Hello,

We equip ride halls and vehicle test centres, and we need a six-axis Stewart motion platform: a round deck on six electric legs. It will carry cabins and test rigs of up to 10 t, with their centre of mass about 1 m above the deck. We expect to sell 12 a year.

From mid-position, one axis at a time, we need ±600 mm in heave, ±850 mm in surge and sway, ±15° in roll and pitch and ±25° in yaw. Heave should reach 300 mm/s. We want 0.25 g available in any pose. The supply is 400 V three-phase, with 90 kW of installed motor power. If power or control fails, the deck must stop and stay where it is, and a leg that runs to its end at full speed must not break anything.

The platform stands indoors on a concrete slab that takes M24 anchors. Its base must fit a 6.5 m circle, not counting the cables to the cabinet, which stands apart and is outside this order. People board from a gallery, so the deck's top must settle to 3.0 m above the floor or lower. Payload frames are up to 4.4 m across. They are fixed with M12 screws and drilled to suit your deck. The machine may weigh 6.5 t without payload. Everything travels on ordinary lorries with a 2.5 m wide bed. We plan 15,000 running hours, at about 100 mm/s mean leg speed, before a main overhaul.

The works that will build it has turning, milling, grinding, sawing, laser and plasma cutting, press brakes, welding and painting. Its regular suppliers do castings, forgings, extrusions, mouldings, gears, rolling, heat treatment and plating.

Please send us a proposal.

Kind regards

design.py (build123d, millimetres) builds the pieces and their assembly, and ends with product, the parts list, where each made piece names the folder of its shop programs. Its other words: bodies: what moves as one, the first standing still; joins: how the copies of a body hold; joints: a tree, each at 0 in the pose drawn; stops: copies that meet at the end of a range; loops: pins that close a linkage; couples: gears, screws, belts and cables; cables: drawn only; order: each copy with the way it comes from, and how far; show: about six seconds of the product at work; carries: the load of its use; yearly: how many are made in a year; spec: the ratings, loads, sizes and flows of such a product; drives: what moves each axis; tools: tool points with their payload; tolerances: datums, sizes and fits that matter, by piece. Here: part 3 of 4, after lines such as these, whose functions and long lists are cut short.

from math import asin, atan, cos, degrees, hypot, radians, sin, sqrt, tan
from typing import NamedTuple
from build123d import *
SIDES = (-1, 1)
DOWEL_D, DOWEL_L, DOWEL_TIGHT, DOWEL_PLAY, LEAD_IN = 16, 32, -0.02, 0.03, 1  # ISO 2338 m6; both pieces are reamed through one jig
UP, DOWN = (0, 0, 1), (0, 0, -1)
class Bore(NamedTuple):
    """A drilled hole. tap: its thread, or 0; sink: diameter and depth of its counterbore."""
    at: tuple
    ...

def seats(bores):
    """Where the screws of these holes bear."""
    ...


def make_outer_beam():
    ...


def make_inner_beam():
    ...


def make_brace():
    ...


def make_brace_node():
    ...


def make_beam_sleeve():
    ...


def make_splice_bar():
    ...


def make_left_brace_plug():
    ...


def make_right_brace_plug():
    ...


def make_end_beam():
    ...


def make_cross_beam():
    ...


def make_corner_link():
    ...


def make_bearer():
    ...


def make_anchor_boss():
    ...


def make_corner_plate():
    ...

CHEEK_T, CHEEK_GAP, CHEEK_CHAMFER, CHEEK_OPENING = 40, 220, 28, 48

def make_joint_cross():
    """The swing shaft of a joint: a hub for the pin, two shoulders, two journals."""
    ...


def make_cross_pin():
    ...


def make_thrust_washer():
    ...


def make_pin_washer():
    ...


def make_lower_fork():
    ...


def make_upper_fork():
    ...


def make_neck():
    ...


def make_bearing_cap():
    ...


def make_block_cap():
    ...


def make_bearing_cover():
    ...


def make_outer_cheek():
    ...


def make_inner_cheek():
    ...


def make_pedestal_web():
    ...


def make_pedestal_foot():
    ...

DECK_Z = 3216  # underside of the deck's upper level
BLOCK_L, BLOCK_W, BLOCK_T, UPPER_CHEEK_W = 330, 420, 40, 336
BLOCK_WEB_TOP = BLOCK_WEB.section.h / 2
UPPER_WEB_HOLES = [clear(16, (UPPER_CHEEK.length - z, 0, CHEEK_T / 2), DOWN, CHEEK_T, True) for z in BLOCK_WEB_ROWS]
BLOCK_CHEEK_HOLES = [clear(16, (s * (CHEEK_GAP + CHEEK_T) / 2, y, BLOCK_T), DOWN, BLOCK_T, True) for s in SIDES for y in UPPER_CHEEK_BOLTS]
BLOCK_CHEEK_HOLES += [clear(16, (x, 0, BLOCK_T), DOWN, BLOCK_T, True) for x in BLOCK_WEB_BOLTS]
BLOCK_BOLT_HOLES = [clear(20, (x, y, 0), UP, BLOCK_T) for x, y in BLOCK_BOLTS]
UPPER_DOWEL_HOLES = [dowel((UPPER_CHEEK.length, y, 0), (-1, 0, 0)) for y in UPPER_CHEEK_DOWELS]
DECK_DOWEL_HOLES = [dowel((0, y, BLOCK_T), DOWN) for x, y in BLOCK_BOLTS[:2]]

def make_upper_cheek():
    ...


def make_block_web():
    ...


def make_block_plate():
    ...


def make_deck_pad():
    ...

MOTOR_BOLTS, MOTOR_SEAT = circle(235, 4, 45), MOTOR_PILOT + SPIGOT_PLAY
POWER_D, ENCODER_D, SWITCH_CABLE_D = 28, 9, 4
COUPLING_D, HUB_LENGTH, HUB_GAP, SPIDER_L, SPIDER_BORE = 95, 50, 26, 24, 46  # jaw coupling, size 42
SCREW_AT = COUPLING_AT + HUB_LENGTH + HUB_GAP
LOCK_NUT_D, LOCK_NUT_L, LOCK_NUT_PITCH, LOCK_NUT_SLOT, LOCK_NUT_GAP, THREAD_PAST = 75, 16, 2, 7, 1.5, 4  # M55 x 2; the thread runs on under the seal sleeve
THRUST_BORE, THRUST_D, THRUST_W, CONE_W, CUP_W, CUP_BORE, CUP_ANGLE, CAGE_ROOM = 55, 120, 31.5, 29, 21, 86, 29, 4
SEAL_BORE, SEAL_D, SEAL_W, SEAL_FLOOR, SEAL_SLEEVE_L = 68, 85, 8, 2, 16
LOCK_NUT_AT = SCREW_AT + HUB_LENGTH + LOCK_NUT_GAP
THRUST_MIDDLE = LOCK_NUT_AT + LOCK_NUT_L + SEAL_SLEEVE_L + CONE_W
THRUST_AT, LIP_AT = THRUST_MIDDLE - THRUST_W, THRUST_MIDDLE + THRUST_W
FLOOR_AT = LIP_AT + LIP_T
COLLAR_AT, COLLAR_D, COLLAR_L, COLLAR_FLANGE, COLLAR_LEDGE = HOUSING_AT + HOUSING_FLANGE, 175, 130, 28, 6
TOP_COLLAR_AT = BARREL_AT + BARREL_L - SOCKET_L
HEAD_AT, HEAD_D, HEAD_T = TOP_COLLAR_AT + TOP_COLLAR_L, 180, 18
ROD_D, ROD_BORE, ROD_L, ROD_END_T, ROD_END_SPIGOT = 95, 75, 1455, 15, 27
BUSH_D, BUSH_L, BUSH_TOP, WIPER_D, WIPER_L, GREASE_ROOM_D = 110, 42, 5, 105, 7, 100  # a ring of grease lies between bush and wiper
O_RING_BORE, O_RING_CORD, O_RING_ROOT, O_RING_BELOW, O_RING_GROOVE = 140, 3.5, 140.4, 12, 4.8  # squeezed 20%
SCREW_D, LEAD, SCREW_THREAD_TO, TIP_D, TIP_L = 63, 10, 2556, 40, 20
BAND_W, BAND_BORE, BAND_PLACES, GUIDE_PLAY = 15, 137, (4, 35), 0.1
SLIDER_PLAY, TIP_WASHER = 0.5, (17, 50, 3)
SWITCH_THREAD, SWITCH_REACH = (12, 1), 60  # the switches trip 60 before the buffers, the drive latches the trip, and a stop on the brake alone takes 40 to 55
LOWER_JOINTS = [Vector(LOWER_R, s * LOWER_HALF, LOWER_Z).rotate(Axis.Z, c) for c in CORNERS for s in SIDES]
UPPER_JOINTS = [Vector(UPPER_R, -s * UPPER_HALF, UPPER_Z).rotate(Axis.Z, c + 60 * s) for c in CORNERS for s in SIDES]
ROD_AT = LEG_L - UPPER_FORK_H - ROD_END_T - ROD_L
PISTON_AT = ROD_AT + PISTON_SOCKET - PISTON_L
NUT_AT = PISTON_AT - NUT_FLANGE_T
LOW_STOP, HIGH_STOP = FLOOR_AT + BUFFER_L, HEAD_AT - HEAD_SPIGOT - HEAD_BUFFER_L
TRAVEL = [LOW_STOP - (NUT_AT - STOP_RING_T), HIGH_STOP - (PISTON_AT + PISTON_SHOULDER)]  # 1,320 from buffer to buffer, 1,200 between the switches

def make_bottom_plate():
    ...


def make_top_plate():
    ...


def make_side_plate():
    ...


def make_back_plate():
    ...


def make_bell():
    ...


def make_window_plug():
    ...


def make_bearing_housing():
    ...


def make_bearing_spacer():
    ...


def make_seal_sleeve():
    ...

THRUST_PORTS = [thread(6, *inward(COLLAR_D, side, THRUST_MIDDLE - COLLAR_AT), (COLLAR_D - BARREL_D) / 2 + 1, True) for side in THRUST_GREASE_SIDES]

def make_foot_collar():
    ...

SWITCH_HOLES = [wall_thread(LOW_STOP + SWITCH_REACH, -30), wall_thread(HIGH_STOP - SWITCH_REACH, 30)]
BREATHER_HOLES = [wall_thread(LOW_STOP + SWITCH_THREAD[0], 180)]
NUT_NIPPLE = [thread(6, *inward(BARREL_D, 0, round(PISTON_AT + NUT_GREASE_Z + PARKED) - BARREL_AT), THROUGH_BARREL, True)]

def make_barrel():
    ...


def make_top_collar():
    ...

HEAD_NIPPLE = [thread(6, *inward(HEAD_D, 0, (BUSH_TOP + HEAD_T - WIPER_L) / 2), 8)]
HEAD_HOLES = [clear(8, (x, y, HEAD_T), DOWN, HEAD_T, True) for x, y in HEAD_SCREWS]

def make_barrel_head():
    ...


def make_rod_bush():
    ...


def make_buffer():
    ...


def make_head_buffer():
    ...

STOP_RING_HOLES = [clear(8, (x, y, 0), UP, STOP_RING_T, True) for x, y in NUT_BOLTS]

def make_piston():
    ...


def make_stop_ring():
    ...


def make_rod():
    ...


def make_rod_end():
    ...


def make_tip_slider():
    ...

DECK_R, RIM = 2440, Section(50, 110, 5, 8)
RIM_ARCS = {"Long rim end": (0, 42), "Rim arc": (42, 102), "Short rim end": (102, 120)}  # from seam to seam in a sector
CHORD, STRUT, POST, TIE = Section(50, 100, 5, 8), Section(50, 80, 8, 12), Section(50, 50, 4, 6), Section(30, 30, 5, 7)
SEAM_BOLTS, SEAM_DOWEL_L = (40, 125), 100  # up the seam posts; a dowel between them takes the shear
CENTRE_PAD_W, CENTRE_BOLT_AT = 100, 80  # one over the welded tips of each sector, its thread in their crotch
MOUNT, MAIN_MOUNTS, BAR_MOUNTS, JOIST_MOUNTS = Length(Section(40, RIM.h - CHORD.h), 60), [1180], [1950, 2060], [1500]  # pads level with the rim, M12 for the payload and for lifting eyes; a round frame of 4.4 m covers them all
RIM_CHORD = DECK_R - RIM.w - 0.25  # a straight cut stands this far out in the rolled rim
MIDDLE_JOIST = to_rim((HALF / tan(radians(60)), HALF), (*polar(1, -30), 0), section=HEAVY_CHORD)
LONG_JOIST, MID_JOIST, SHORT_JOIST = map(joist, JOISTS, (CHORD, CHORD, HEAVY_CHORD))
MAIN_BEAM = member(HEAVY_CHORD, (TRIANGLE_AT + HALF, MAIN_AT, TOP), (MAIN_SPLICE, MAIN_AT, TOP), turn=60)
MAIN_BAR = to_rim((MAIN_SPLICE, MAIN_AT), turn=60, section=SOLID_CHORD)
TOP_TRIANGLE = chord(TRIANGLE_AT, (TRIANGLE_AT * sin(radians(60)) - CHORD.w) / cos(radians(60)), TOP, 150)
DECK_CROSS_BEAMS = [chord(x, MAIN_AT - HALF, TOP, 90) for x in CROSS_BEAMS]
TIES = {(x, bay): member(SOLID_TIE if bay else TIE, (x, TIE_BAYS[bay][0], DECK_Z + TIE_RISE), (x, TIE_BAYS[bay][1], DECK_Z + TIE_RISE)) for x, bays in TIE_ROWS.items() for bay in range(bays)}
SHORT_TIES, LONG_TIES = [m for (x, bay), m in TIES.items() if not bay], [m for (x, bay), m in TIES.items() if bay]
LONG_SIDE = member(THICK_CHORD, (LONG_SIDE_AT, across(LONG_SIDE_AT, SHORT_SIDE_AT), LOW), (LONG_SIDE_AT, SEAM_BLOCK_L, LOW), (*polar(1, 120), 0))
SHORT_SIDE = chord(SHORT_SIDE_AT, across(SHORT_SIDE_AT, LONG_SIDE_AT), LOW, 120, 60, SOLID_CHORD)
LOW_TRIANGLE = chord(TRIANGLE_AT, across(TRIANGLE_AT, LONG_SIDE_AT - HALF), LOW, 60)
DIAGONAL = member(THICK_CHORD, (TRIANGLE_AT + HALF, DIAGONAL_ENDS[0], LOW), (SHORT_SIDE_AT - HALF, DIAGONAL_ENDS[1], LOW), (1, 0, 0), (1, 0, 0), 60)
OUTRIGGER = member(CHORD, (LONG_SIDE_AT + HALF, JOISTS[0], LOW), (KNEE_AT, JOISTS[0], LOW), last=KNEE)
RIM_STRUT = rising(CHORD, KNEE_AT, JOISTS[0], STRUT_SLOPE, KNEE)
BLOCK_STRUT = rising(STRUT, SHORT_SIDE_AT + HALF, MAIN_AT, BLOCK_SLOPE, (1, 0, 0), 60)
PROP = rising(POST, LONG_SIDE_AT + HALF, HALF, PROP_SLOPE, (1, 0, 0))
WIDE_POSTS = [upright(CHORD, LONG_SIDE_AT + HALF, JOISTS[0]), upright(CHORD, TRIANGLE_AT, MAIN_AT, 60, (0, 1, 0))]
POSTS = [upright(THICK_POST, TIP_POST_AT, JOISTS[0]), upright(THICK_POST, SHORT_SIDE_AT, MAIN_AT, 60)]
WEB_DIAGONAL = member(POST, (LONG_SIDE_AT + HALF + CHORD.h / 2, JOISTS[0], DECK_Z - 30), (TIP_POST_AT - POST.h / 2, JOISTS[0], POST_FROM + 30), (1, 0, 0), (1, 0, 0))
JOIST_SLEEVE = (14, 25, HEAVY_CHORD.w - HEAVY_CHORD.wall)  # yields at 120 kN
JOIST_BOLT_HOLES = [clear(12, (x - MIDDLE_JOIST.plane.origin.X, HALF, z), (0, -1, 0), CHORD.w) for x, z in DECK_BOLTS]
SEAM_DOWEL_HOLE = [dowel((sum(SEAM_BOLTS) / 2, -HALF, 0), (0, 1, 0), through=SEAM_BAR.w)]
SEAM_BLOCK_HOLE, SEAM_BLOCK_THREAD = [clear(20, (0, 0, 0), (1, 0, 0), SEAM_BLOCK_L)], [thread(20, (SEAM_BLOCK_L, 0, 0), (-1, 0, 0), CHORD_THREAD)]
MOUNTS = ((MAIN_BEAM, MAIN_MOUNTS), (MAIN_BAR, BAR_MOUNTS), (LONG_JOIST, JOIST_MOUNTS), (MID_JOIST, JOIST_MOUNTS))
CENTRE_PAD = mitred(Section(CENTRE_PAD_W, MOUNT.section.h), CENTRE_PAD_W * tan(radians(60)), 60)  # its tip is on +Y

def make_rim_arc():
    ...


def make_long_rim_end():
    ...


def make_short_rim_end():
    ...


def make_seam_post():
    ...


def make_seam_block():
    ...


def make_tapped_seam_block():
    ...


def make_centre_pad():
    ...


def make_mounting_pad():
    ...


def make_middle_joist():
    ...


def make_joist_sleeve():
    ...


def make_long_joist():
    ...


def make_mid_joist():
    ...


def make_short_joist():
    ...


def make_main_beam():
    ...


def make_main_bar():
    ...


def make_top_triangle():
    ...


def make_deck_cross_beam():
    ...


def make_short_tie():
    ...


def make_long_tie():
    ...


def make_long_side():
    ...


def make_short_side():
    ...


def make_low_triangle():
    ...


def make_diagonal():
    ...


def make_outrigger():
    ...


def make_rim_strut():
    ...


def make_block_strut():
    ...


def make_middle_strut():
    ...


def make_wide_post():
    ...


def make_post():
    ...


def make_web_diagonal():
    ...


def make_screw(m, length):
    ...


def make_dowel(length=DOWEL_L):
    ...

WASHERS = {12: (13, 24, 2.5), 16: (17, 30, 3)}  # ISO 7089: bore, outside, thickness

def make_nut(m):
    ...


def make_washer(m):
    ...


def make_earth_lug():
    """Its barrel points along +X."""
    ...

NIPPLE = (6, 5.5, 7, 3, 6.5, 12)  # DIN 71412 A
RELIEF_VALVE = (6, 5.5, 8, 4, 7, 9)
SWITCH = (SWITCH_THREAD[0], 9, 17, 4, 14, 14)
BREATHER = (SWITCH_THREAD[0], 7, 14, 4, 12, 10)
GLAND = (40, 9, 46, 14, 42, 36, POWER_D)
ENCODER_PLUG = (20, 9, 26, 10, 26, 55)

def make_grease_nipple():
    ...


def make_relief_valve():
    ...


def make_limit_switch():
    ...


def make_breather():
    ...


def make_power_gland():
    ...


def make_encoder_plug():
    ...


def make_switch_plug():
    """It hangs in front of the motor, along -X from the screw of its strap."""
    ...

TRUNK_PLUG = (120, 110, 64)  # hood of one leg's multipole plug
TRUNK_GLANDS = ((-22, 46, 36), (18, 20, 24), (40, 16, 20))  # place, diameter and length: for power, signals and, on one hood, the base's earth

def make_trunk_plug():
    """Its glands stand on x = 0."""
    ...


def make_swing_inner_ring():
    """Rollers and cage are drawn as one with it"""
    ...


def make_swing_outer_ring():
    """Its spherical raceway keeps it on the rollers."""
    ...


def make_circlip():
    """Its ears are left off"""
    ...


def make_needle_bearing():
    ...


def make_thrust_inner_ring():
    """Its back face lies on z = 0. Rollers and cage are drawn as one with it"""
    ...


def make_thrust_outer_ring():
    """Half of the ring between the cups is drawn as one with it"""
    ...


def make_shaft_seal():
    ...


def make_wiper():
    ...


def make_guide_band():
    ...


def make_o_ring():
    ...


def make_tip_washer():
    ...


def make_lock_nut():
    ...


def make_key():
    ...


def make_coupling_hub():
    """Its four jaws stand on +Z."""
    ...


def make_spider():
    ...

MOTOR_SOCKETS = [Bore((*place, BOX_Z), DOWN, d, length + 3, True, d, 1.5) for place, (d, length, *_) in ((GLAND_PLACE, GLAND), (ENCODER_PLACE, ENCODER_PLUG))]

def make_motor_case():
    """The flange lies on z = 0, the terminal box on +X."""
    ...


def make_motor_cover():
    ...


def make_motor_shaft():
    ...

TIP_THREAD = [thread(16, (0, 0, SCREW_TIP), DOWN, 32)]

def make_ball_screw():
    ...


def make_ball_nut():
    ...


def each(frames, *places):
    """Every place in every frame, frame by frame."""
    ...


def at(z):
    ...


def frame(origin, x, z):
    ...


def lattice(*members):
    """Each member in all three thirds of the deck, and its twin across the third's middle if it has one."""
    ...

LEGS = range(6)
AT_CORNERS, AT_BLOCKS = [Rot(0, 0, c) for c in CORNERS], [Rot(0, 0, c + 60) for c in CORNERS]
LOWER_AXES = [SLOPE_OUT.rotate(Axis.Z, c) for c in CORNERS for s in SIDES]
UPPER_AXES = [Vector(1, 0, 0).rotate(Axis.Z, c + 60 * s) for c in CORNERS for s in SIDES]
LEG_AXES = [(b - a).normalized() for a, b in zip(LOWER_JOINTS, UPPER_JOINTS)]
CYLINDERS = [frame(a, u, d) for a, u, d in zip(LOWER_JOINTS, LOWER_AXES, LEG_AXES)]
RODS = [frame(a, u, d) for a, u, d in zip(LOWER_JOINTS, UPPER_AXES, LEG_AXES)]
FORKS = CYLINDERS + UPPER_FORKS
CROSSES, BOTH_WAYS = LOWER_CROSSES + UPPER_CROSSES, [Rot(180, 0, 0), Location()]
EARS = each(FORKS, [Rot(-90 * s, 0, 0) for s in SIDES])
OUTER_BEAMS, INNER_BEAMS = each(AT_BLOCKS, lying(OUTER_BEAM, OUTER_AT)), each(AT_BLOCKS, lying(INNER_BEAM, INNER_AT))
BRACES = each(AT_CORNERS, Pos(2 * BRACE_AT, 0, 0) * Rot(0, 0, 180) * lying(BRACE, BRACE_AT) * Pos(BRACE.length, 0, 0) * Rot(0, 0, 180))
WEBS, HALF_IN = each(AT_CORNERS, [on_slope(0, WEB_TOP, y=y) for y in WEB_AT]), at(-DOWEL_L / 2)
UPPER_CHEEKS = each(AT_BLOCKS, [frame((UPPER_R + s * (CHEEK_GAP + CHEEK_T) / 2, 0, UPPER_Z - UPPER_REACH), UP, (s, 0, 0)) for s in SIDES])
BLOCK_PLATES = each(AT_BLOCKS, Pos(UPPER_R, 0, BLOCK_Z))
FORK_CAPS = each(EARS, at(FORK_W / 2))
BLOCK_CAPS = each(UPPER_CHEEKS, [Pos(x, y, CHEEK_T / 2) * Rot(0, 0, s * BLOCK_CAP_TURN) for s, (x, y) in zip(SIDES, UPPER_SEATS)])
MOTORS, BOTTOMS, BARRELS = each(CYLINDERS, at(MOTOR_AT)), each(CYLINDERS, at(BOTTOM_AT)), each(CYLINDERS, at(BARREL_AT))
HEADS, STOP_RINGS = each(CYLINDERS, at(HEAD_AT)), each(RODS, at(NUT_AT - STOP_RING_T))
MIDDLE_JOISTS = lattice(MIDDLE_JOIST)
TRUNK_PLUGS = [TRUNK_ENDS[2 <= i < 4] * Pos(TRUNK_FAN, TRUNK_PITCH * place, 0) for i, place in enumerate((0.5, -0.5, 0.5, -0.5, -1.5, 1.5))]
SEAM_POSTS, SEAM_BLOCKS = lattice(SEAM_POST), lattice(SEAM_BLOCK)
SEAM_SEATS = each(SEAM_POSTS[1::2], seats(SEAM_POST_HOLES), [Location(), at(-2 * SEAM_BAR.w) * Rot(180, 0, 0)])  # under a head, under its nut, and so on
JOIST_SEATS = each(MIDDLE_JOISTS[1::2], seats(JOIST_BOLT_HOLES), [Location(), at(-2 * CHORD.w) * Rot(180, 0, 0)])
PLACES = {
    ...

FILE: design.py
    "Foot collar": each(CYLINDERS, at(COLLAR_AT)),
    "Thrust nipple": each(CYLINDERS, at(COLLAR_AT), seats(THRUST_PORTS[:1])),
    "Relief valve": each(CYLINDERS, at(COLLAR_AT), seats(THRUST_PORTS[1:])),
    "Nut nipple": each(BARRELS, seats(NUT_NIPPLE)),
    "Head nipple": each(HEADS, seats(HEAD_NIPPLE)),
    "Thrust inner ring": each(CYLINDERS, at(THRUST_MIDDLE), BOTH_WAYS),
    "Thrust outer ring": each(CYLINDERS, at(THRUST_MIDDLE), BOTH_WAYS),
    "Seal sleeve": each(CYLINDERS, at(LOCK_NUT_AT + LOCK_NUT_L)),
    "Lock nut": each(CYLINDERS, at(LOCK_NUT_AT)),
    "Shaft seal": each(CYLINDERS, [at(THRUST_AT - CAGE_ROOM - SEAL_W), at(LIP_AT + CAGE_ROOM)]),
    "Barrel": BARRELS,
    "Limit switch": each(BARRELS, seats(SWITCH_HOLES)),
    "Breather": each(BARRELS, seats(BREATHER_HOLES)),
    "Buffer": each(CYLINDERS, at(FLOOR_AT)),
    "Head buffer": each(CYLINDERS, at(HIGH_STOP)),
    "Top collar": each(CYLINDERS, at(TOP_COLLAR_AT)),
    "Barrel head": HEADS,
    "Head screw": each(HEADS, seats(HEAD_HOLES)),
    "Rod bush": each(HEADS, at(BUSH_TOP - BUSH_L)),
    "Wiper": each(HEADS, at(HEAD_T - WIPER_L)),
    "O-ring": each(HEADS, at(-O_RING_BELOW)),
    "Ball screw": each(CYLINDERS, at(SCREW_AT)),
    "Tip slider": each(CYLINDERS, at(SCREW_THREAD_TO)),
    "Tip washer": each(CYLINDERS, at(SCREW_THREAD_TO + TIP_L)),
    "Tip screw": each(CYLINDERS, at(SCREW_THREAD_TO + TIP_L + TIP_WASHER[2])),
    "Ball nut": each(RODS, at(NUT_AT)),
    "Stop ring": STOP_RINGS,
    "Nut screw": each(STOP_RINGS, seats(STOP_RING_HOLES)),
    "Piston": each(RODS, at(PISTON_AT)),
    "Guide band": each(RODS, [at(PISTON_AT + z) for z in BAND_PLACES]),
    "Rod": each(RODS, at(ROD_AT)),
    "Rod end": each(RODS, at(ROD_AT + ROD_L)),
    "Upper cheek": UPPER_CHEEKS,
    "Block dowel": each(UPPER_CHEEKS[::2], seats(UPPER_DOWEL_HOLES), HALF_IN),
    "Block web": each(BLOCK_PLATES, Pos(-CHEEK_GAP / 2, 0, -BLOCK_WEB_TOP)),
    "Web screw": each(UPPER_CHEEKS, seats(UPPER_WEB_HOLES)),
    "Block plate": BLOCK_PLATES,
    "Deck dowel": each(BLOCK_PLATES, seats(DECK_DOWEL_HOLES), HALF_IN),
    "Block screw": each(BLOCK_PLATES, seats(BLOCK_CHEEK_HOLES)),
    "Deck bolt": each(BLOCK_PLATES, seats(BLOCK_BOLT_HOLES)),
    "Deck pad": each(BLOCK_PLATES, at(BLOCK_T)),
    **{name: each(AT_CORNERS, Rot(0, 0, start) * at(DECK_Z + RIM.h / 2)) for name, (start, end) in RIM_ARCS.items()},
    "Mounting pad": each(AT_CORNERS, [Rot(0, 0, m.turn) * Pos(x - MOUNT.length / 2, s * m.plane.origin.Y, DECK_Z + (CHORD.h + RIM.h) / 2) for m, places in MOUNTS for x in places for s in SIDES]),
    "Centre pad": each(AT_BLOCKS, frame((CENTRE_PAD_W / 2, -CENTRE_PAD.length / 2, DECK_Z + (CHORD.h + RIM.h) / 2), (0, 1, 0), UP)),
    "Seam post": SEAM_POSTS,
    "Seam dowel": each(SEAM_POSTS[1::2], seats(SEAM_DOWEL_HOLE), at(-SEAM_DOWEL_L)),
    "Seam washer": SEAM_SEATS,
    "Seam bolt": each(SEAM_SEATS[::2], at(WASHERS[16][2])),
    "Seam nut": each(SEAM_SEATS[1::2], at(WASHERS[16][2])),
    "Seam block": SEAM_BLOCKS[1::2],
    "Tapped seam block": SEAM_BLOCKS[::2],
    "Chord bolt": each(SEAM_BLOCKS[1::2], seats(SEAM_BLOCK_HOLE)),
    "Middle joist": MIDDLE_JOISTS,
    "Joist sleeve": each(MIDDLE_JOISTS, seats(JOIST_BOLT_HOLES), at(-JOIST_SLEEVE[2])),
    "Joist washer": JOIST_SEATS,
    "Joist bolt": each(JOIST_SEATS[::2], at(WASHERS[12][2])),
    "Joist nut": each(JOIST_SEATS[1::2], at(WASHERS[12][2])),
    "Long joist": lattice(LONG_JOIST),
    "Mid joist": lattice(MID_JOIST),
    "Short joist": lattice(SHORT_JOIST),
    "Main beam": lattice(MAIN_BEAM),
    "Main bar": lattice(MAIN_BAR),
    "Top triangle": lattice(TOP_TRIANGLE),
    "Deck cross beam": lattice(*DECK_CROSS_BEAMS),
    "Short tie": lattice(*SHORT_TIES),
    "Long tie": lattice(*LONG_TIES),
    "Long side": lattice(LONG_SIDE),
    "Short side": lattice(SHORT_SIDE),
    "Low triangle": lattice(LOW_TRIANGLE),
    "Diagonal": lattice(DIAGONAL),
    "Outrigger": lattice(OUTRIGGER),
    "Rim strut": lattice(RIM_STRUT),
    "Block strut": lattice(BLOCK_STRUT),
    "Middle strut": lattice(PROP),
    "Wide post": lattice(*WIDE_POSTS),
    "Post": lattice(*POSTS),
    "Web diagonal": lattice(WEB_DIAGONAL),
    "Trunk plug": TRUNK_PLUGS,
}
SCREWS = {
    "Splice screw": (10, 25), "Plug screw": (10, 25), "Brace bolt": (10, 100), "Corner bolt": (12, 45), "Foot bolt": (16, 55), "Cheek screw": (10, 50),
    "Cover screw": (6, 20), "Cap screw": (6, 16), "Lower fork bolt": (12, 70), "Upper fork bolt": (12, 65), "Bottom screw": (8, 35), "Top screw": (8, 35),
    "Back screw": (8, 25), "Motor screw": (12, 45), "Tie bolt": (10, 130), "Head screw": (8, 25), "Tip screw": (16, 30), "Nut screw": (8, 40),
    "Block screw": (16, 45), "Web screw": (16, 45), "Deck bolt": (20, 65), "Earth screw": (8, 12), "Joist bolt": (12, 140), "Seam bolt": (16, 130),
    "Window screw": (6, 12), "Strap screw": (6, 12), "Node screw": (10, 30), "Chord bolt": (20, 160),
}


def copies(name, piece=None):
    piece = piece or make_screw(*SCREWS[name])
    return [place * piece for place in PLACES[name]]


if __name__ == "__main__":
    assembly = Compound(children=[
        *copies("Outer beam", make_outer_beam()),  # Outer beam
        *copies("Inner beam", make_inner_beam()),  # Inner beam
        *copies("Brace", make_brace()),  # Brace
        *copies("Splice bar", make_splice_bar()),  # Splice bar
        *copies("Splice screw"),  # Splice screw
        *copies("Left brace plug", make_left_brace_plug()),  # Left brace plug
        *copies("Right brace plug", make_right_brace_plug()),  # Right brace plug
        *copies("Plug screw"),  # Plug screw
        *copies("Brace node", make_brace_node()),  # Brace node
        *copies("Node screw"),  # Node screw

        *copies("Beam sleeve", make_beam_sleeve()),  # Beam sleeve
        *copies("Brace bolt"),  # Brace bolt
        *copies("Corner plate", make_corner_plate()),  # Corner plate
        *copies("End beam", make_end_beam()),  # End beam
        *copies("Cross beam", make_cross_beam()),  # Cross beam
        *copies("Corner link", make_corner_link()),  # Corner link
        *copies("Bearer", make_bearer()),  # Bearer
        *copies("Anchor boss", make_anchor_boss()),  # Anchor boss
        *copies("Earth lug", make_earth_lug()),  # Earth lug
        *copies("Earth screw"),  # Earth screw
        *copies("Corner bolt"),  # Corner bolt
        *copies("Pedestal foot", make_pedestal_foot()),  # Pedestal foot
        *copies("Foot dowel", make_dowel()),  # Foot dowel
        *copies("Foot bolt"),  # Foot bolt
        *copies("Pedestal web", make_pedestal_web()),  # Pedestal web
        *copies("Cheek dowel", make_dowel()),  # Cheek dowel
        *copies("Inner cheek", make_inner_cheek()),  # Inner cheek
        *copies("Outer cheek", make_outer_cheek()),  # Outer cheek
        *copies("Cheek screw"),  # Cheek screw
        *copies("Bearing cover", make_bearing_cover()),  # Bearing cover
        *copies("Cover screw"),  # Cover screw
        *copies("Cover nipple", make_grease_nipple()),  # Cover nipple
        *copies("Joint cross", make_joint_cross()),  # Joint cross
        *copies("Swing inner ring", make_swing_inner_ring()),  # Swing inner ring
        *copies("Swing outer ring", make_swing_outer_ring()),  # Swing outer ring
        *copies("Circlip", make_circlip()),  # Circlip
        *copies("Cross pin", make_cross_pin()),  # Cross pin
        *copies("Thrust washer", make_thrust_washer()),  # Thrust washer
        *copies("Pin washer", make_pin_washer()),  # Pin washer
        *copies("Lower fork", make_lower_fork()),  # Lower fork
        *copies("Upper fork", make_upper_fork()),  # Upper fork
        *copies("Lower fork bolt"),  # Lower fork bolt
        *copies("Upper fork bolt"),  # Upper fork bolt
        *copies("Fork bearing", make_needle_bearing()),  # Fork bearing
        *copies("Bearing cap", make_bearing_cap()),  # Bearing cap
        *copies("Block cap", make_block_cap()),  # Block cap
        *copies("Cap screw"),  # Cap screw
        *copies("Cap nipple", make_grease_nipple()),  # Cap nipple
        *copies("Neck", make_neck()),  # Neck
        *copies("Bottom plate", make_bottom_plate()),  # Bottom plate
        *copies("Side plate", make_side_plate()),  # Side plate
        *copies("Back plate", make_back_plate()),  # Back plate
        *copies("Top plate", make_top_plate()),  # Top plate
        *copies("Bottom screw"),  # Bottom screw
        *copies("Top screw"),  # Top screw
        *copies("Back screw"),  # Back screw
        *copies("Motor case", make_motor_case()),  # Motor case
        *copies("Motor cover", make_motor_cover()),  # Motor cover
        *copies("Motor shaft", make_motor_shaft()),  # Motor shaft
        *copies("Motor screw"),  # Motor screw
        *copies("Power gland", make_power_gland()),  # Power gland
        *copies("Encoder plug", make_encoder_plug()),  # Encoder plug
        *copies("Switch plug", make_switch_plug()),  # Switch plug
        *copies("Strap screw"),  # Strap screw
        *copies("Key", make_key()),  # Key
        *copies("Coupling hub", make_coupling_hub()),  # Coupling hub
        *copies("Spider", make_spider()),  # Spider
        *copies("Bell", make_bell()),  # Bell
        *copies("Window plug", make_window_plug()),  # Window plug
        *copies("Window screw"),  # Window screw
        *copies("Tie bolt"),  # Tie bolt
        *copies("Bearing housing", make_bearing_housing()),  # Bearing housing
        *copies("Bearing spacer", make_bearing_spacer()),  # Bearing spacer
        *copies("Foot collar", make_foot_collar()),  # Foot collar
        *copies("Thrust nipple", make_grease_nipple()),  # Thrust nipple
        *copies("Relief valve", make_relief_valve()),  # Relief valve
        *copies("Nut nipple", make_grease_nipple()),  # Nut nipple
        *copies("Head nipple", make_grease_nipple()),  # Head nipple
        *copies("Thrust inner ring", make_thrust_inner_ring()),  # Thrust inner ring
        *copies("Thrust outer ring", make_thrust_outer_ring()),  # Thrust outer ring
        *copies("Seal sleeve", make_seal_sleeve()),  # Seal sleeve
        *copies("Lock nut", make_lock_nut()),  # Lock nut
        *copies("Shaft seal", make_shaft_seal()),  # Shaft seal
        *copies("Barrel", make_barrel()),  # Barrel
        *copies("Limit switch", make_limit_switch()),  # Limit switch
        *copies("Breather", make_breather()),  # Breather
        *copies("Buffer", make_buffer()),  # Buffer
        *copies("Head buffer", make_head_buffer()),  # Head buffer
        *copies("Top collar", make_top_collar()),  # Top collar
        *copies("Barrel head", make_barrel_head()),  # Barrel head
        *copies("Head screw"),  # Head screw
        *copies("Rod bush", make_rod_bush()),  # Rod bush
        *copies("Wiper", make_wiper()),  # Wiper
        *copies("O-ring", make_o_ring()),  # O-ring
        *copies("Ball screw", make_ball_screw()),  # Ball screw
        *copies("Tip slider", make_tip_slider()),  # Tip slider
        *copies("Tip washer", make_tip_washer()),  # Tip washer
        *copies("Tip screw"),  # Tip screw
        *copies("Ball nut", make_ball_nut()),  # Ball nut
        *copies("Stop ring", make_stop_ring()),  # Stop ring
        *copies("Nut screw"),  # Nut screw
        *copies("Piston", make_piston()),  # Piston
        *copies("Guide band", make_guide_band()),  # Guide band
        *copies("Rod", make_rod()),  # Rod
        *copies("Rod end", make_rod_end()),  # Rod end
        *copies("Upper cheek", make_upper_cheek()),  # Upper cheek
        *copies("Block dowel", make_dowel()),  # Block dowel
        *copies("Block web", make_block_web()),  # Block web
        *copies("Web screw"),  # Web screw
        *copies("Block plate", make_block_plate()),  # Block plate
        *copies("Deck dowel", make_dowel()),  # Deck dowel
        *copies("Block screw"),  # Block screw
        *copies("Deck bolt"),  # Deck bolt
        *copies("Deck pad", make_deck_pad()),  # Deck pad
        *copies("Rim arc", make_rim_arc()),  # Rim arc
        *copies("Long rim end", make_long_rim_end()),  # Long rim end
        *copies("Short rim end", make_short_rim_end()),  # Short rim end
        *copies("Mounting pad", make_mounting_pad()),  # Mounting pad
        *copies("Centre pad", make_centre_pad()),  # Centre pad
        *copies("Seam post", make_seam_post()),  # Seam post
        *copies("Seam dowel", make_dowel(SEAM_DOWEL_L)),  # Seam dowel
        *copies("Seam washer", make_washer(16)),  # Seam washer
        *copies("Seam bolt"),  # Seam bolt
        *copies("Seam nut", make_nut(16)),  # Seam nut
        *copies("Seam block", make_seam_block()),  # Seam block
        *copies("Tapped seam block", make_tapped_seam_block()),  # Tapped seam block
        *copies("Chord bolt"),  # Chord bolt
        *copies("Middle joist", make_middle_joist()),  # Middle joist
        *copies("Joist sleeve", make_joist_sleeve()),  # Joist sleeve
        *copies("Joist washer", make_washer(12)),  # Joist washer
        *copies("Joist bolt"),  # Joist bolt
        *copies("Joist nut", make_nut(12)),  # Joist nut
        *copies("Long joist", make_long_joist()),  # Long joist
        *copies("Mid joist", make_mid_joist()),  # Mid joist
        *copies("Short joist", make_short_joist()),  # Short joist
        *copies("Main beam", make_main_beam()),  # Main beam
        *copies("Main bar", make_main_bar()),  # Main bar
        *copies("Top triangle", make_top_triangle()),  # Top triangle
        *copies("Deck cross beam", make_deck_cross_beam()),  # Deck cross beam
        *copies("Short tie", make_short_tie()),  # Short tie
        *copies("Long tie", make_long_tie()),  # Long tie
        *copies("Long side", make_long_side()),  # Long side
        *copies("Short side", make_short_side()),  # Short side
        *copies("Low triangle", make_low_triangle()),  # Low triangle
        *copies("Diagonal", make_diagonal()),  # Diagonal
        *copies("Outrigger", make_outrigger()),  # Outrigger
        *copies("Rim strut", make_rim_strut()),  # Rim strut
        *copies("Block strut", make_block_strut()),  # Block strut
        *copies("Middle strut", make_middle_strut()),  # Middle strut
        *copies("Wide post", make_wide_post()),  # Wide post
        *copies("Post", make_post()),  # Post
        *copies("Web diagonal", make_web_diagonal()),  # Web diagonal
        *copies("Trunk plug", make_trunk_plug()),  # Trunk plug
    ])


# ================================================================ the product
def share(name, k=0, parts=1):
    """The k-th of so many equal shares of a piece's copies."""
    count = len(PLACES[name]) // parts
    return [f"{name}-{k % parts * count + j + 1}" for j in range(count)]


def one(name, k):
    return f"{name}-{k % len(PLACES[name]) + 1}"


def of_leg(i, *names):
    return [copy for name in names for copy in share(name, i, 6)]


def of_third(k, *names):
    return [copy for name in names for copy in share(name, k, 3)]


def every(*names):
    return [copy for name in names for copy in share(name)]


def cap_set(k):
    """Cap k with its screws and its nipple; those of the forks come first."""
    caps = every("Bearing cap", "Block cap")
    return [caps[k:k + 1], *(share(name, k, len(caps)) for name in ("Cap screw", "Cap nipple"))]


def fork_set(j):
    return share("Fork bearing", j, 12) + [copy for k in (2 * j, 2 * j + 1) for names in cap_set(k) for copy in names]


def way(place, direction):
    return (place * Pos(*direction)).position - place.position


def xyz(v):
    return [round(c, 6) for c in v]


# ---------------------------------------------------------------- pieces
BLACK, WHITE, ZINC, STEEL, DARK = "#17181a paint", "#e6e7e2 paint", "zinc steel", "steel", "blackened steel"
S235, S355, CASE_STEEL = "mild steel S235", "structural steel S355", "case-hardening steel 16MnCr5"
DECK_TUBES = (*RIM_ARCS, "Middle joist", "Long joist", "Mid joist", "Short joist", "Main beam", "Main bar", "Top triangle", "Deck cross beam", "Short tie", "Long tie", "Long side", "Short side",
              "Low triangle", "Diagonal", "Outrigger", "Rim strut", "Block strut", "Middle strut", "Wide post", "Post", "Seam post", "Seam block", "Tapped seam block", "Web diagonal")
MADE = [
    (S235, BLACK, ("Outer beam", "Inner beam", "Brace", "Corner plate", "End beam", "Cross beam", "Corner link", "Bearer", "Anchor boss", "Bearing cover", "Bearing cap", "Block cap", "Window plug", "Brace node")),
    (S235, DARK, ("Splice bar", "Left brace plug", "Right brace plug", "Beam sleeve")),
    (S355, DARK, ("Joist sleeve",)),
    (S355, BLACK, ("Pedestal foot", "Pedestal web", "Inner cheek", "Outer cheek", "Neck", "Bottom plate", "Side plate", "Back plate", "Top plate", "Upper cheek", "Block web", "Block plate")),
    ("steel C45", BLACK, ("Lower fork", "Upper fork")),
    (CASE_STEEL, DARK, ("Joint cross",)),
    (CASE_STEEL, STEEL, ("Cross pin", "Seal sleeve")),
    (S355, WHITE, ("Bell", "Bearing housing", "Foot collar", "Barrel", "Top collar", "Barrel head")),
    (S355, STEEL, ("Piston", "Stop ring", "Bearing spacer")),
    (S355, "chrome", ("Rod", "Rod end")),
    ("phosphor bronze", "bronze", ("Thrust washer", "Pin washer", "Rod bush")),
    ("TPU", "#c8862a rubber", ("Buffer", "Head buffer")),
    ("acetal (POM)", "white plastic", ("Tip slider",)),
    (S355, "#b0b4b6 paint", DECK_TUBES + ("Deck pad", "Mounting pad", "Centre pad")),
]


def bought(name, finish, grams, material="steel", threads=()):
    return {"bought": name, "finish": finish, "material": material, "grams": grams, **({"threads": list(threads)} if threads else {})}


def male(d, pitch, start, end):
    return {"male": True, "d": d, "pitch": pitch, "from": [0, 0, start], "to": [0, 0, end]}


def female(bore):
    return {"male": False, "d": bore.tap, "pitch": bore.pitch, "from": xyz(bore.at), "to": xyz(Vector(bore.at) + Vector(bore.along) * bore.depth)}


def screwed_in(sizes, pitch):
    return [male(sizes[0], pitch, 0, -sizes[1])]


MOTOR = "AC servo motor 400 V 15 kW, frame 220, 95 N m and 32 A at 1500 rpm, 224 N m and 76 A peak, 2000 rpm at most, with 24 V spring brake 140 N m, multi-turn absolute encoder and thermistor"
BALL_SCREW = "high-load ball screw 63 x 10, Ca 240 kN, C0a 800 kN, with centre-flange nut 95 x 190, ends machined"
THRUST_BEARING = "taper roller bearing 31311, 55 x 120 x 31.5, C 130 kN, of a matched face-to-face pair with grease holes"
SWING_BEARING = "spherical roller bearing 22207 E, 35 x 72 x 23, C 88 kN, C0 85 kN"
COUPLING = "backlash-free jaw coupling size 42, 450 N m, clamping-ring hubs, bores 42 with keyway"
pieces = {name: {"folder": name.lower().replace(" ", "_"), "material": material, "finish": finish} for material, finish, names in MADE for name in names}
pieces |= {name: {"bought": f"ISO4762 M{m}x{length}", "finish": DARK} for name, (m, length) in SCREWS.items()}
DOWELS = {"Foot dowel": every("Corner plate"), "Cheek dowel": every("Pedestal web"), "Block dowel": every("Upper cheek")[::2], "Deck dowel": every("Block plate")}  # and what they are pressed into
pieces |= {name: {"bought": f"ISO2338 {DOWEL_D}x{DOWEL_L}", "finish": STEEL} for name in DOWELS}
pieces |= {name: bought("grease nipple DIN 71412 A M6", ZINC, 4, threads=screwed_in(NIPPLE, 1)) for name in ("Cover nipple", "Cap nipple", "Thrust nipple", "Nut nipple", "Head nipple")}
pieces |= {
    "Joist nut": {"bought": "ISO4032 M12", "finish": DARK},  # class 12
    "Seam nut": {"bought": "ISO4032 M16", "finish": DARK},  # class 12
    "Joist washer": {"bought": "ISO7089 M12", "finish": ZINC},  # 300 HV
    "Seam washer": {"bought": "ISO7089 M16", "finish": ZINC},  # 300 HV
    "Seam dowel": {"bought": f"ISO2338 {DOWEL_D}x{SEAM_DOWEL_L}", "finish": STEEL},
    "Swing inner ring": bought(SWING_BEARING, STEEL, 270),
    "Swing outer ring": bought(SWING_BEARING, STEEL, 180),
    "Circlip": bought("circlip DIN 471 35 x 1.5", DARK, 4, "spring steel") | {"flexible": True},
    "Relief valve": bought("grease relief valve M6, opens at 0.3 bar", ZINC, 4, threads=screwed_in(RELIEF_VALVE, 1)),
    "Fork bearing": bought("needle roller bearing NK 45/30, 45 x 55 x 30", STEEL, 145),
    "Earth lug": bought("tinned cable lug for 16 mm2 and M8", ZINC, 12, "copper"),
    "Motor case": bought(MOTOR, "#3a3c41 paint", 62000, "aluminium", map(female, MOTOR_SOCKETS)),
    "Motor cover": bought(MOTOR, "#1f4470 paint", 2000, "aluminium"),
    "Motor shaft": bought(MOTOR, STEEL, 22000),
    "Power gland": bought("cable gland M40 x 1.5, shielded, for 22 to 32 mm", "dark grey plastic", 90, "PA6", screwed_in(GLAND, 1.5)),
    "Encoder plug": bought("keyed M23 signal connector, 17 poles, with a second lead entry", "chrome", 110, "brass", screwed_in(ENCODER_PLUG, 1.5)),
    "Switch plug": bought("sensor distributor 24 V with two keyed M8 sockets, lead and mounting strap", "#d8d9d4 plastic", 25, "PA6"),
    "Limit switch": bought("inductive limit switch M12 x 1, short body, 4 mm range, 24 V, normally closed", "#d8d9d4 plastic", 25, "brass", screwed_in(SWITCH, SWITCH_THREAD[1])),
    "Breather": bought("sintered breather plug M12 x 1", ZINC, 12, "brass", screwed_in(BREATHER, SWITCH_THREAD[1])),
    "Key": bought("parallel key DIN 6885 A 12 x 8 x 40", STEEL, 28),
    "Coupling hub": bought(COUPLING, DARK, 2300),
    "Spider": bought(COUPLING, "red plastic", 90, "TPU"),
    "Thrust inner ring": bought(THRUST_BEARING, STEEL, 900),
    "Thrust outer ring": bought(THRUST_BEARING, STEEL, 700),
    "Lock nut": bought("precision slotted lock nut M55 x 2 with locking pins", DARK, 250, threads=[female(Bore((0, 0, 0), UP, THRUST_BORE, LOCK_NUT_L, True, THRUST_BORE, LOCK_NUT_PITCH))]),
    "Shaft seal": bought("radial shaft seal DIN 3760 68 x 85 x 8", "black rubber", 35, "rubber NBR"),
    "Wiper": bought("rod wiper 95 x 105 x 7, metal case", "black rubber", 35, "rubber NBR"),
    "O-ring": {"bought": f"ORING {O_RING_BORE}x{O_RING_CORD}"},
    "Ball screw": bought(BALL_SCREW, STEEL, 38700, threads=[male(THRUST_BORE, LOCK_NUT_PITCH, HUB_LENGTH, LOCK_NUT_AT + LOCK_NUT_L + THREAD_PAST - SCREW_AT), *map(female, TIP_THREAD)]),
    "Ball nut": bought(BALL_SCREW, STEEL, 6200),
    "Tip washer": bought("large washer ISO 7093 M16, 17 x 50 x 3", ZINC, 41),
    "Guide band": bought("PTFE-bronze guide tape 15 x 1.5, cut to length", "#c9b27a plastic", 29, "PTFE") | {"flexible": True},  # a strip with an open butt, drawn as a closed ring
    "Trunk plug": bought("keyed heavy-duty modular plug, 500 V 100 A, with signal inserts and shielded glands M40, M16 and M12", "grey paint", 800, "aluminium"),
}

# ---------------------------------------------------------------- bodies and joints
bodies, joints, loops, couples, drives, stops = {"frame": []}, [], [], [], [], []
SEAM_FASTENERS = ("Seam dowel", "Seam washer", "Seam bolt", "Seam nut", "Chord bolt", "Joist sleeve", "Joist washer", "Joist bolt", "Joist nut")
bodies["deck"] = every(*DECK_TUBES, *SEAM_FASTENERS, "Deck pad", "Mounting pad", "Centre pad", "Upper cheek", "Block dowel", "Block web", "Web screw", "Block plate", "Deck dowel", "Block screw", "Deck bolt")
bodies["deck"] += share("Swing outer ring", 1, 2) + [copy for k in range(len(BLOCK_CAPS)) for names in cap_set(len(FORK_CAPS) + k) for copy in names]
ON_CROSS = ("Joint cross", "Cross pin", "Pin washer", "Thrust washer", "Swing inner ring", "Circlip")
RATED_TORQUE, PEAK_TORQUE, TOP_RPM, EFFICIENCY = 95, 224, 2000, 0.9  # the rated torque holds to 1500 rpm, and falls above it
NEWTONS_PER_NM = EFFICIENCY * radians(360) * 1000 / LEAD
# What the passive joints run through with every leg at either end of its stroke
LOWER_SWING, LOWER_TILT, ROD_SPIN, UPPER_TILT, UPPER_SWING = [-32, 32], [-23, 23], [-33, 33], [-33, 38], [-45, 45]
for i in LEGS:
    n, a, b, d = i + 1, xyz(LOWER_JOINTS[i]), xyz(UPPER_JOINTS[i]), xyz(LEG_AXES[i])
    bodies[f"lower cross {n}"] = [copy for name in ON_CROSS for copy in share(name, i, 12)]
    bodies[f"cylinder {n}"] = fork_set(i) + of_leg(
        i, "Barrel", "Lower fork", "Lower fork bolt", "Neck", "Bottom plate", "Side plate", "Back plate", "Top plate", "Bottom screw", "Top screw", "Back screw", "Motor case", "Motor cover", "Motor screw",
        "Power gland", "Encoder plug", "Switch plug", "Bell", "Window plug", "Tie bolt", "Bearing housing", "Thrust nipple", "Thrust outer ring", "Shaft seal", "Limit switch", "Breather", "Buffer", "Top collar",
        "Barrel head", "Head screw", "Rod bush", "Wiper", "O-ring", "Strap screw", "Window screw", "Bearing spacer", "Foot collar", "Nut nipple", "Head nipple", "Head buffer", "Relief valve")
    bodies[f"screw {n}"] = of_leg(i, "Ball screw", "Motor shaft", "Key", "Coupling hub", "Spider", "Thrust inner ring", "Seal sleeve", "Lock nut", "Tip slider", "Tip washer", "Tip screw")
    bodies[f"rod {n}"] = of_leg(i, "Rod", "Ball nut", "Stop ring", "Nut screw", "Piston", "Guide band", "Rod end", "Upper fork", "Upper fork bolt") + fork_set(6 + i)
    bodies[f"upper cross {n}"] = [copy for name in ON_CROSS for copy in share(name, 6 + i, 12)]
    joints += [
        {"name": f"lower swing {n}", "type": "hinge", "on": "frame", "moves": f"lower cross {n}", "at": a, "axis": xyz(LOWER_AXES[i]), "range": LOWER_SWING},
        {"name": f"lower tilt {n}", "type": "hinge", "on": f"lower cross {n}", "moves": f"cylinder {n}", "at": a, "axis": xyz(way(CYLINDERS[i], (0, 1, 0))), "range": LOWER_TILT},
        {"name": f"leg {n}", "type": "turn-slide", "on": f"cylinder {n}", "moves": f"rod {n}", "at": xyz((CYLINDERS[i] * at(HEAD_AT)).position), "axis": d, "range": {"slide": [round(t, 1) for t in TRAVEL], "turn": ROD_SPIN}},
        {"name": f"screw {n}", "type": "hinge", "on": f"cylinder {n}", "moves": f"screw {n}", "at": xyz((CYLINDERS[i] * at(THRUST_MIDDLE)).position), "axis": d},
        {"name": f"upper tilt {n}", "type": "hinge", "on": f"rod {n}", "moves": f"upper cross {n}", "at": b, "axis": xyz(way(RODS[i], (0, 1, 0))), "range": UPPER_TILT},
    ]
    if i:
        loops += [{"between": [f"upper cross {n}", "deck"], "at": xyz(UPPER_JOINTS[i] + UPPER_AXES[i] * s * (CHEEK_GAP + CHEEK_T) / 2), "axis": xyz(UPPER_AXES[i])} for s in SIDES]  # the same hinge as upper swing 1, a bearing in each cheek
    else:
        joints.append({"name": "upper swing 1", "type": "hinge", "on": "upper cross 1", "moves": "deck", "at": b, "axis": xyz(UPPER_AXES[i]), "range": UPPER_SWING})
    # The rod isn't keyed: its spin moves the nut up to 0.9 mm more, which the controller takes out
    couples.append({"follows": f"screw {n}", "drive": f"leg {n}.slide", "ratio": -360 / LEAD, "between": of_leg(i, "Ball screw", "Ball nut"), "unit": True})
    drives.append({"joint": f"leg {n}.slide", "by": of_leg(i, "Motor case", "Motor shaft"), "rated": round(RATED_TORQUE * NEWTONS_PER_NM, -3), "peak": round(PEAK_TORQUE * NEWTONS_PER_NM, -3),
                   "speed": round(TOP_RPM * LEAD / 60), "brake": True})
    stops += [{"joint": f"leg {n}.slide", "at": round(end, 1), "between": [one(name, i), buffer]} for end, name, buffer in zip(TRAVEL, ("Stop ring", "Piston"), of_leg(i, "Buffer", "Head buffer"))]


# ---------------------------------------------------------------- joins; MAG welds: fillets, but bevelled butt welds in the rim, the chords and the struts' knees, at all solid bars, and on the seam faces
def rim_arc(k, m, s):
    """The arc that member m meets in third k, on side s."""
    sector, bearing = divmod(120 * k + m.turn + degrees(asin(m.plane.origin.Y * SIDES[s] / RIM_CHORD)), 120)
    return next(one(name, int(sector)) for name, (start, end) in RIM_ARCS.items() if bearing < end)


def deck_welds(k, s):
    """One half of third k: s is 0 for the -y side and 1 for the +y side."""
    twin = lambda name, j=0, third=k, side=s: of_third(third, name)[2 * j + side]
    block, field = k + s - 1, k + s  # the block beside this half field, and the field beside this half block
    main, bar, seam_block = twin("Main beam"), twin("Main bar"), one(("Tapped seam block", "Seam block")[s], k)
    beside = [twin(name, 0, block, 1 - s) for name in ("Main beam", "Main beam", "Main bar")]
    joists = [twin(name) for name in ("Middle joist", "Long joist", "Mid joist", "Short joist")]
    ties = [twin("Short tie", j) for j in range(len(SHORT_TIES))] + [twin("Long tie", j) for j in range(len(LONG_TIES))]
    bays, cross_beams = sorted((bay for x, bay in TIES), key=bool), of_third(k, "Deck cross beam")
    return [
        *((copy, rim_arc(k, m, s)) for copy, m in zip(joists + [bar], (MIDDLE_JOIST, LONG_JOIST, MID_JOIST, SHORT_JOIST, MAIN_BAR))),
        *zip(joists[1:], beside),
        *((tie, joists[bay + end]) for tie, bay in zip(ties, bays) for end in (0, 1)),
        *((copy, main) for copy in (bar, one("Top triangle", k), cross_beams[0], twin("Post", 1))),
        *((copy, bar) for copy in (*cross_beams[1:], one("Deck pad", k), twin("Block strut"))),
        *((one(name, block), joists[0]) for name in ("Top triangle", "Centre pad")),
        *((twin(name), copy) for name in ("Middle strut", "Seam post") for copy in (joists[0], seam_block)),
        *((copy, one("Low triangle", block)) for copy in (twin("Seam post"), seam_block)),
        *((twin("Mounting pad", j), copy) for j, copy in enumerate([main] * len(MAIN_MOUNTS) + [bar] * len(BAR_MOUNTS) + joists[1:3])),
        *((twin(name), joists[1]) for name in ("Wide post", "Post", "Rim strut")),
        *((twin(name), twin("Outrigger")) for name in ("Wide post", "Post", "Rim strut")),
        *((twin(name), twin("Web diagonal")) for name in ("Wide post", "Post")),
        *((copy, twin("Long side")) for copy in (twin("Outrigger"), one("Short side", block), seam_block)),
        *((copy, one("Short side", k)) for copy in (twin("Diagonal"), twin("Block strut"), twin("Post", 1))),
        *((copy, one("Low triangle", k)) for copy in (twin("Diagonal"), twin("Wide post", 1))),
        (twin("Wide post", 1), one("Top triangle", k)),
    ]


welds = [of_third(k, "Rim arc", name) for k in range(3) for name in ("Long rim end", "Short rim end")]
presses = []
for k in range(3):
    welds += [(one("Corner plate", k), copy) for copy in of_third(k, "End beam", "Cross beam", "Corner link", "Bearer", "Anchor boss")]
    welds += [(one("Pedestal foot", k), copy) for copy in of_third(k, "Pedestal web", "Inner cheek")] + [(one("Inner cheek", k), copy) for copy in of_third(k, "Pedestal web")]
    welds += deck_welds(k, 0) + deck_welds(k, 1) + [(one("Middle joist", 2 * k + 1), one("Middle joist", 2 * k + 2))]
    presses += [(one("Seam dowel", k), post) for post in of_third(k, "Seam post")]
for i in LEGS:
    welds += [of_leg(i, *pair) for pair in (("Barrel", "Foot collar"), ("Barrel", "Top collar"), ("Rod", "Piston"), ("Rod", "Rod end"))]
    presses += [of_leg(i, *pair) for pair in (("Wiper", "Barrel head"), ("Rod bush", "Barrel head"), ("Buffer", "Barrel"))]
    presses += zip(of_leg(i, "Shaft seal"), of_leg(i, "Bearing spacer", "Bearing housing"))
    presses += zip(of_leg(i, "Key"), of_leg(i, "Motor shaft", "Ball screw"))  # tapped into P9 seats, and shut in by the hubs
    presses += zip(of_leg(i, "Coupling hub"), of_leg(i, "Motor shaft", "Ball screw"))  # each hub slides on, and its taper ring then presses it shut all round
presses += [(copy, cross) for j, cross in enumerate(every("Joint cross")) for copy in share("Swing inner ring", j, 12)]
presses += [(copy, holder) for j, holder in enumerate(every("Lower fork", "Upper fork")) for copy in share("Fork bearing", j, 12)]
presses += [(copy, holder) for name, into in DOWELS.items() for j, holder in enumerate(into) for copy in share(name, j, len(into))]
presses += zip(every("Cross pin"), every("Joint cross"))
joins = [[*pair, kind] for kind, pairs in (("weld", welds), ("press", presses)) for pair in pairs]


# ---------------------------------------------------------------- order of assembly
def put(names, direction=None, travel=0):
    return {"put": list(names), **({"from": xyz(direction), "travel": travel} if travel else {})}


def group(name, steps, direction=None, travel=0):
    return [{"group": name, "steps": steps}, put([f"@{name}"], direction, travel)]


def closed(sets, out):
    """Caps or covers, then their screws, then their nipples."""
    return [put([copy for names in stage for copy in names], out, 40) for stage in zip(*sets)]


def base_steps():
    steps = []
    for k in range(3):
        plugs = [put([plug], way(BRACES[k], (s, 0, 0)), 220) for plug, s in zip(of_third(k, "Left brace plug", "Right brace plug"), SIDES)]
        steps += group(f"brace {k + 1}", [put(of_third(k, "Brace")), *plugs, put(of_third(k, "Plug screw"), UP, 40)], UP, 120)
    steps += [put(of_third(k, name), way(AT_BLOCKS[k], (1, 0, 0)), 50) for k in range(3) for name in ("Brace node", "Node screw")]
    for j, (beam, place) in enumerate(zip(every("Outer beam", "Inner beam"), OUTER_BEAMS + INNER_BEAMS)):
        bars = [put([bar], way(place, (s, 0, 0)), 450) for bar, s in zip(share("Splice bar", j, 6), SIDES)]
        steps += group(f"side beam {j + 1}", [put([beam]), *bars, put(share("Splice screw", j, 6), UP, 40)], UP, 120)
    steps += [put(of_third(k, name), way(AT_BLOCKS[k], (1, 0, 0)), 120) for k in range(3) for name in ("Beam sleeve", "Brace bolt")]
    for k in range(3):
        frames = [put(of_third(k, "Corner plate")), put(of_third(k, "End beam", "Cross beam", "Corner link"), DOWN, 100), put(of_third(k, "Bearer", "Anchor boss"), DOWN, 100)]
        steps += group(f"corner {k + 1}", frames, UP, 120)
    return steps + [put(every("Corner bolt", "Foot dowel", "Earth lug"), UP, 60), put(every("Earth screw"), UP, 30)]


def swing_steps(crosses, side, out):
    """With the cheek in its place, the bearings go on these crosses' journals. side is 0 for the inner cheek and 1 for the outer."""
    on_journals = lambda *names: [one(name, 2 * j + side) for j in crosses for name in names]
    return [put(on_journals("Swing inner ring", "Swing outer ring"), out, 50), put(on_journals("Circlip"), out, 20)]


def cross_steps(j):
    """The cross goes between the ears of fork j; the pin, the bearings and the caps close it."""
    shaft, washers, opening = one("Joint cross", j), share("Thrust washer", j, 12), way(FORKS[j], DOWN)
    steps = [put([shaft], opening, 120), put([washers[0], one("Pin washer", j)], opening, 120), put([one("Cross pin", j)], way(FORKS[j], (0, 1, 0)), 140)]
    for k in (2 * j, 2 * j + 1):
        steps += [put([one("Fork bearing", k)], way(EARS[k], UP), 50), *closed([cap_set(k)], way(EARS[k], UP))]
    return steps + [put([washer], way(CROSSES[j], (0, 0, s)), 60) for washer, s in zip(washers[1:], SIDES)]


def leg_steps(i):
    n, up, down, out, across_leg = i + 1, LEG_AXES[i], -LEG_AXES[i], way(CYLINDERS[i], (1, 0, 0)), way(CYLINDERS[i], (0, 1, 0))
    fit = lambda name, direction=None, travel=0: put(of_leg(i, name), direction, travel)
    keys, hubs, inner, outer, seals = (of_leg(i, name) for name in ("Key", "Coupling hub", "Thrust inner ring", "Thrust outer ring", "Shaft seal"))
    screw = [put(of_leg(i, "Ball screw", "Ball nut")), fit("Tip slider", up, 50), fit("Tip washer", up, 20), fit("Tip screw", up, 50)]
    rod = [fit("Rod"), fit("Rod end", up, 60), fit("Piston", down, 50), {"put": of_leg(i, "Guide band"), "in_place": "wound"},
           *group(f"ball screw {n}", screw, down, 1020), fit("Stop ring", down, 950), fit("Nut screw", down, 950)]
    motor = [put(of_leg(i, "Motor case", "Motor shaft", "Motor cover")), put(of_leg(i, "Power gland", "Encoder plug"), up, 30), put(keys[:1], out, 30), put(hubs[:1], up, 80), fit("Spider", up, 30)]
    head = [fit("Barrel head"), fit("Rod bush", down, 70), fit("Wiper", up, 20), fit("O-ring", down, 60)]
    foot = [fit("Bottom plate"), fit("Neck", down, 30), fit("Lower fork", down, 30), fit("Lower fork bolt", down, 220), *cross_steps(i)]
    return [
        fit("Barrel"), fit("Foot collar", down, 140), fit("Top collar", up, 50), fit("Buffer", down, 270),
        *group(f"bearing housing {n}", [fit("Bearing housing"), put(seals[1:], down, 140)], down, 140), *group(f"rod {n}", rod, up, 1850),
        put([inner[1], outer[1]], down, 150), put([inner[0], outer[0]], down, 130), fit("Seal sleeve", down, 100),
        *group(f"spacer {n}", [fit("Bearing spacer"), put(seals[:1], up, 20)], down, 100), fit("Lock nut", down, 90),
        {"put": keys[1:], "path": [xyz(out * 10), xyz(down * 70)]}, put(hubs[1:], down, 80), fit("Bell", down, 170), fit("Top plate", down, 40), fit("Tie bolt", down, 150),
        *group(f"motor {n}", motor, down, 130), *(fit(name, out, 30) for name in ("Window plug", "Window screw", "Switch plug", "Strap screw")),
        *({"put": [copy], "path": [xyz(down * 50), xyz(way(CYLINDERS[i], (x, y, 0)) * 0.6)]} for copy, (x, y) in zip(of_leg(i, "Motor screw"), MOTOR_BOLTS)),
        *(put([plate], across_leg * s, 50) for plate, s in zip(of_leg(i, "Side plate"), SIDES)), fit("Back plate", -out, 50), fit("Back screw", -out, 50), fit("Top screw", up, 60),
        *group(f"foot {n}", foot, down, 60), fit("Bottom screw", down, 60),
        fit("Head buffer", up, 820), *group(f"head {n}", head, up, 780), fit("Head screw", up, 50), fit("Upper fork", up, 30), fit("Upper fork bolt", up, 220), *cross_steps(6 + i),
        *(put([copy], way(PLACES[name][int(copy.rpartition("-")[2]) - 1], UP), 30) for name in ("Limit switch", "Breather", "Thrust nipple", "Relief valve", "Nut nipple", "Head nipple") for copy in of_leg(i, name)),
    ]


def in_sector(k, *names):
    """The copies that are welded into one piece with deck pad k."""
    found = {one("Deck pad", k)}
    while more := {copy for pair in welds if found & set(pair) for copy in pair} - found:
        found |= more
    return [copy for copy in every(*names) if copy in found]


def sector_steps(k):
    steps = [put(in_sector(k, "Rim arc")), put(in_sector(k, "Long rim end", "Short rim end"), UP, 130), *(put([copy], UP, 130) for copy in in_sector(k, "Middle joist"))]
    above = (("Top triangle",), ("Main beam",), ("Main bar",), ("Deck cross beam", "Long joist", "Mid joist", "Short joist"), ("Short tie", "Long tie", "Mounting pad", "Centre pad"))
    below = (("Deck pad", "Wide post", "Post", "Seam post"), ("Web diagonal",), ("Seam block", "Tapped seam block"), ("Long side",), ("Short side", "Low triangle", "Outrigger"), ("Diagonal", "Block strut", "Middle strut"))
    steps += [put(in_sector(k, *names), UP, 130) for names in above] + [put(in_sector(k, *names), DOWN, 420) for names in below]
    return steps + [put([of_third(k + j, "Rim strut")[1 - j]], way(AT_CORNERS[(k + j) % 3], (0.6, 0, -0.8)), 300) for j in (0, 1)]


def deck_steps():
    steps = [step for k in range(3) for step in group(f"sector {k + 1}", sector_steps(k), way(AT_BLOCKS[k], (1, 0, 0)), 200 * bool(k))]
    for k in range(3):
        near, far, washers = way(AT_CORNERS[k], (0, 1, 0)), way(AT_CORNERS[k], (0, -1, 0)), of_third(k, "Joist washer", "Seam washer")
        steps += [put(share("Joist sleeve", 2 * k, 6), far, 60), put(share("Joist sleeve", 2 * k + 1, 6), near, 60), put(of_third(k, "Seam dowel"), near, 110), put(washers[::2], near, 20)]
        steps += [put(of_third(k, "Joist bolt", "Seam bolt"), near, 150), put(washers[1::2], far, 50), put(of_third(k, "Joist nut", "Seam nut"), far, 50), put(of_third(k, "Chord bolt"), near, 720)]
    return steps


order = base_steps()
for k in range(3):
    out = LOWER_AXES[2 * k]
    pedestal = [put(of_third(k, "Pedestal foot")), put(of_third(k, "Pedestal web"), UP, 50), put(of_third(k, "Inner cheek"), way(AT_CORNERS[k], (-1, 0, 0)), 200),
                put(of_third(k, "Cheek dowel"), out, 30)]
    order += [*group(f"pedestal {k + 1}", pedestal, UP, 50), put(of_third(k, "Foot bolt"), UP, 80)]
    for i in (2 * k, 2 * k + 1):
        order += group(f"leg {i + 1}", leg_steps(i), out, 400)
    order += [put(of_third(k, "Outer cheek"), out, 80), put(of_third(k, "Cheek screw"), out, 70)]
    for side, s in enumerate(SIDES):
        order += swing_steps((2 * k, 2 * k + 1), side, out * s) + closed([[share(name, 3 * side + k, 6) for name in ("Bearing cover", "Cover screw", "Cover nipple")]], out * s)
for j, place in enumerate(UPPER_CHEEKS):
    out, (k, side) = way(place, UP), divmod(j, 2)
    order += [put([one("Upper cheek", j)], out, 80), *([] if side else [put(of_third(k, "Block dowel"), UP, 30)])]
    order += swing_steps([6 + (2 * k + e) % 6 for e in (1, 2)], side, out) + closed([cap_set(len(FORK_CAPS) + 2 * j + e) for e in (0, 1)], out)
order += [put(every("Block web"), UP, 150), *(put(share("Web screw", j, 6), way(place, UP), 70) for j, place in enumerate(UPPER_CHEEKS))]
order += [put(every("Block plate"), UP, 50), put(every("Block screw", "Deck dowel"), UP, 80), *group("deck", deck_steps(), UP, 500), put(every("Deck bolt"), DOWN, 80), put(every("Trunk plug"), UP, 130)]

# ---------------------------------------------------------------- cables
# The cabinet is separate. Its rails, and what they feed on each leg:
#   400 V three-phase, 160 A fuses and main contactor: a 50 A breaker - servo drive 1 to 6 (45 A rated, 90 A peak, with braking resistor) - orange cable, 4 x 16 mm2 with earth - motor.
#   Earth bar: green-yellow lead, 16 mm2 - earth screw on the base.
#   24 V, 20 A: brake output of that drive (1.5 A) - a shielded pair in the orange cable - spring brake.
#   5 V, 0.3 A from each drive: encoder input - green cable - absolute encoder and thermistor.
#   24 V, 2 A: the drive's two limit inputs - spare cores of the green cable - branch lead out of the encoder plug's shell - switch plug on the top plate - grey leads - limit switches.
#   The stop button on the cabinet opens a two-channel relay, which ramps the drives down, drops the brakes and cuts the torque.
# Each leg's cables end here in a trunk plug of their own; cable ties hold the switch leads and the loops
POWER_LOOP = {-1: [(150, 62, 630), (150, -15, 745), (145, -135, 675), (145, -190, 500)], 1: [(150, -8, 635), (145, 80, 752), (135, 200, 690), (110, 262, 480)]}
ENCODER_LOOP = {-1: [(150, 20, 630), (150, -25, 712), (140, -135, 630), (95, -190, 540)], 1: [(150, -45, 640), (145, 75, 785), (135, 228, 710), (95, 290, 490)]}
# radius, offset and height at the corner: both cables of a corner pass in front of it toward one side
POWER_DROP = {-1: [(2790, -340, 280), (2900, -400, 120), (2900, -560, 45)], 1: [(2690, 440, 235), (2860, 290, 135), (2925, 0, 60), (2925, -370, 14), (2850, -540, 14)]}
OWN_DROP = {  # the cables that hang otherwise, by leg and size
    (2, POWER_D): [(2620, -530, 290), (2680, -640, 70)],
    (3, POWER_D): [(2700, 20, 520), (2880, -120, 170), (2925, -370, 14), (2850, -540, 14)],
    (3, ENCODER_D): [(2700, 60, 570), (2910, -90, 190), (2970, -420, 5)],
    (5, POWER_D): [(2660, -365, 300), (2760, -330, 150), (2890, -400, 95), (2890, -560, 45)],
}
ENCODER_DROP = {-1: [(2385, -520, 300), (2440, -440, 135), (2560, -470, 112), (2640, -580, 112), (2610, -690, 60)], 1: [(2720, 500, 200), (2930, 400, 8), (2975, 0, 5), (2960, -450, 5)]}

def into_gland(i, k):
    y, d, reach = TRUNK_GLANDS[k]
    return [xyz((TRUNK_PLUGS[i] * Pos(-reach - x, y, TRUNK_PLUG[2] / 2)).position) for x in (50, 0)]
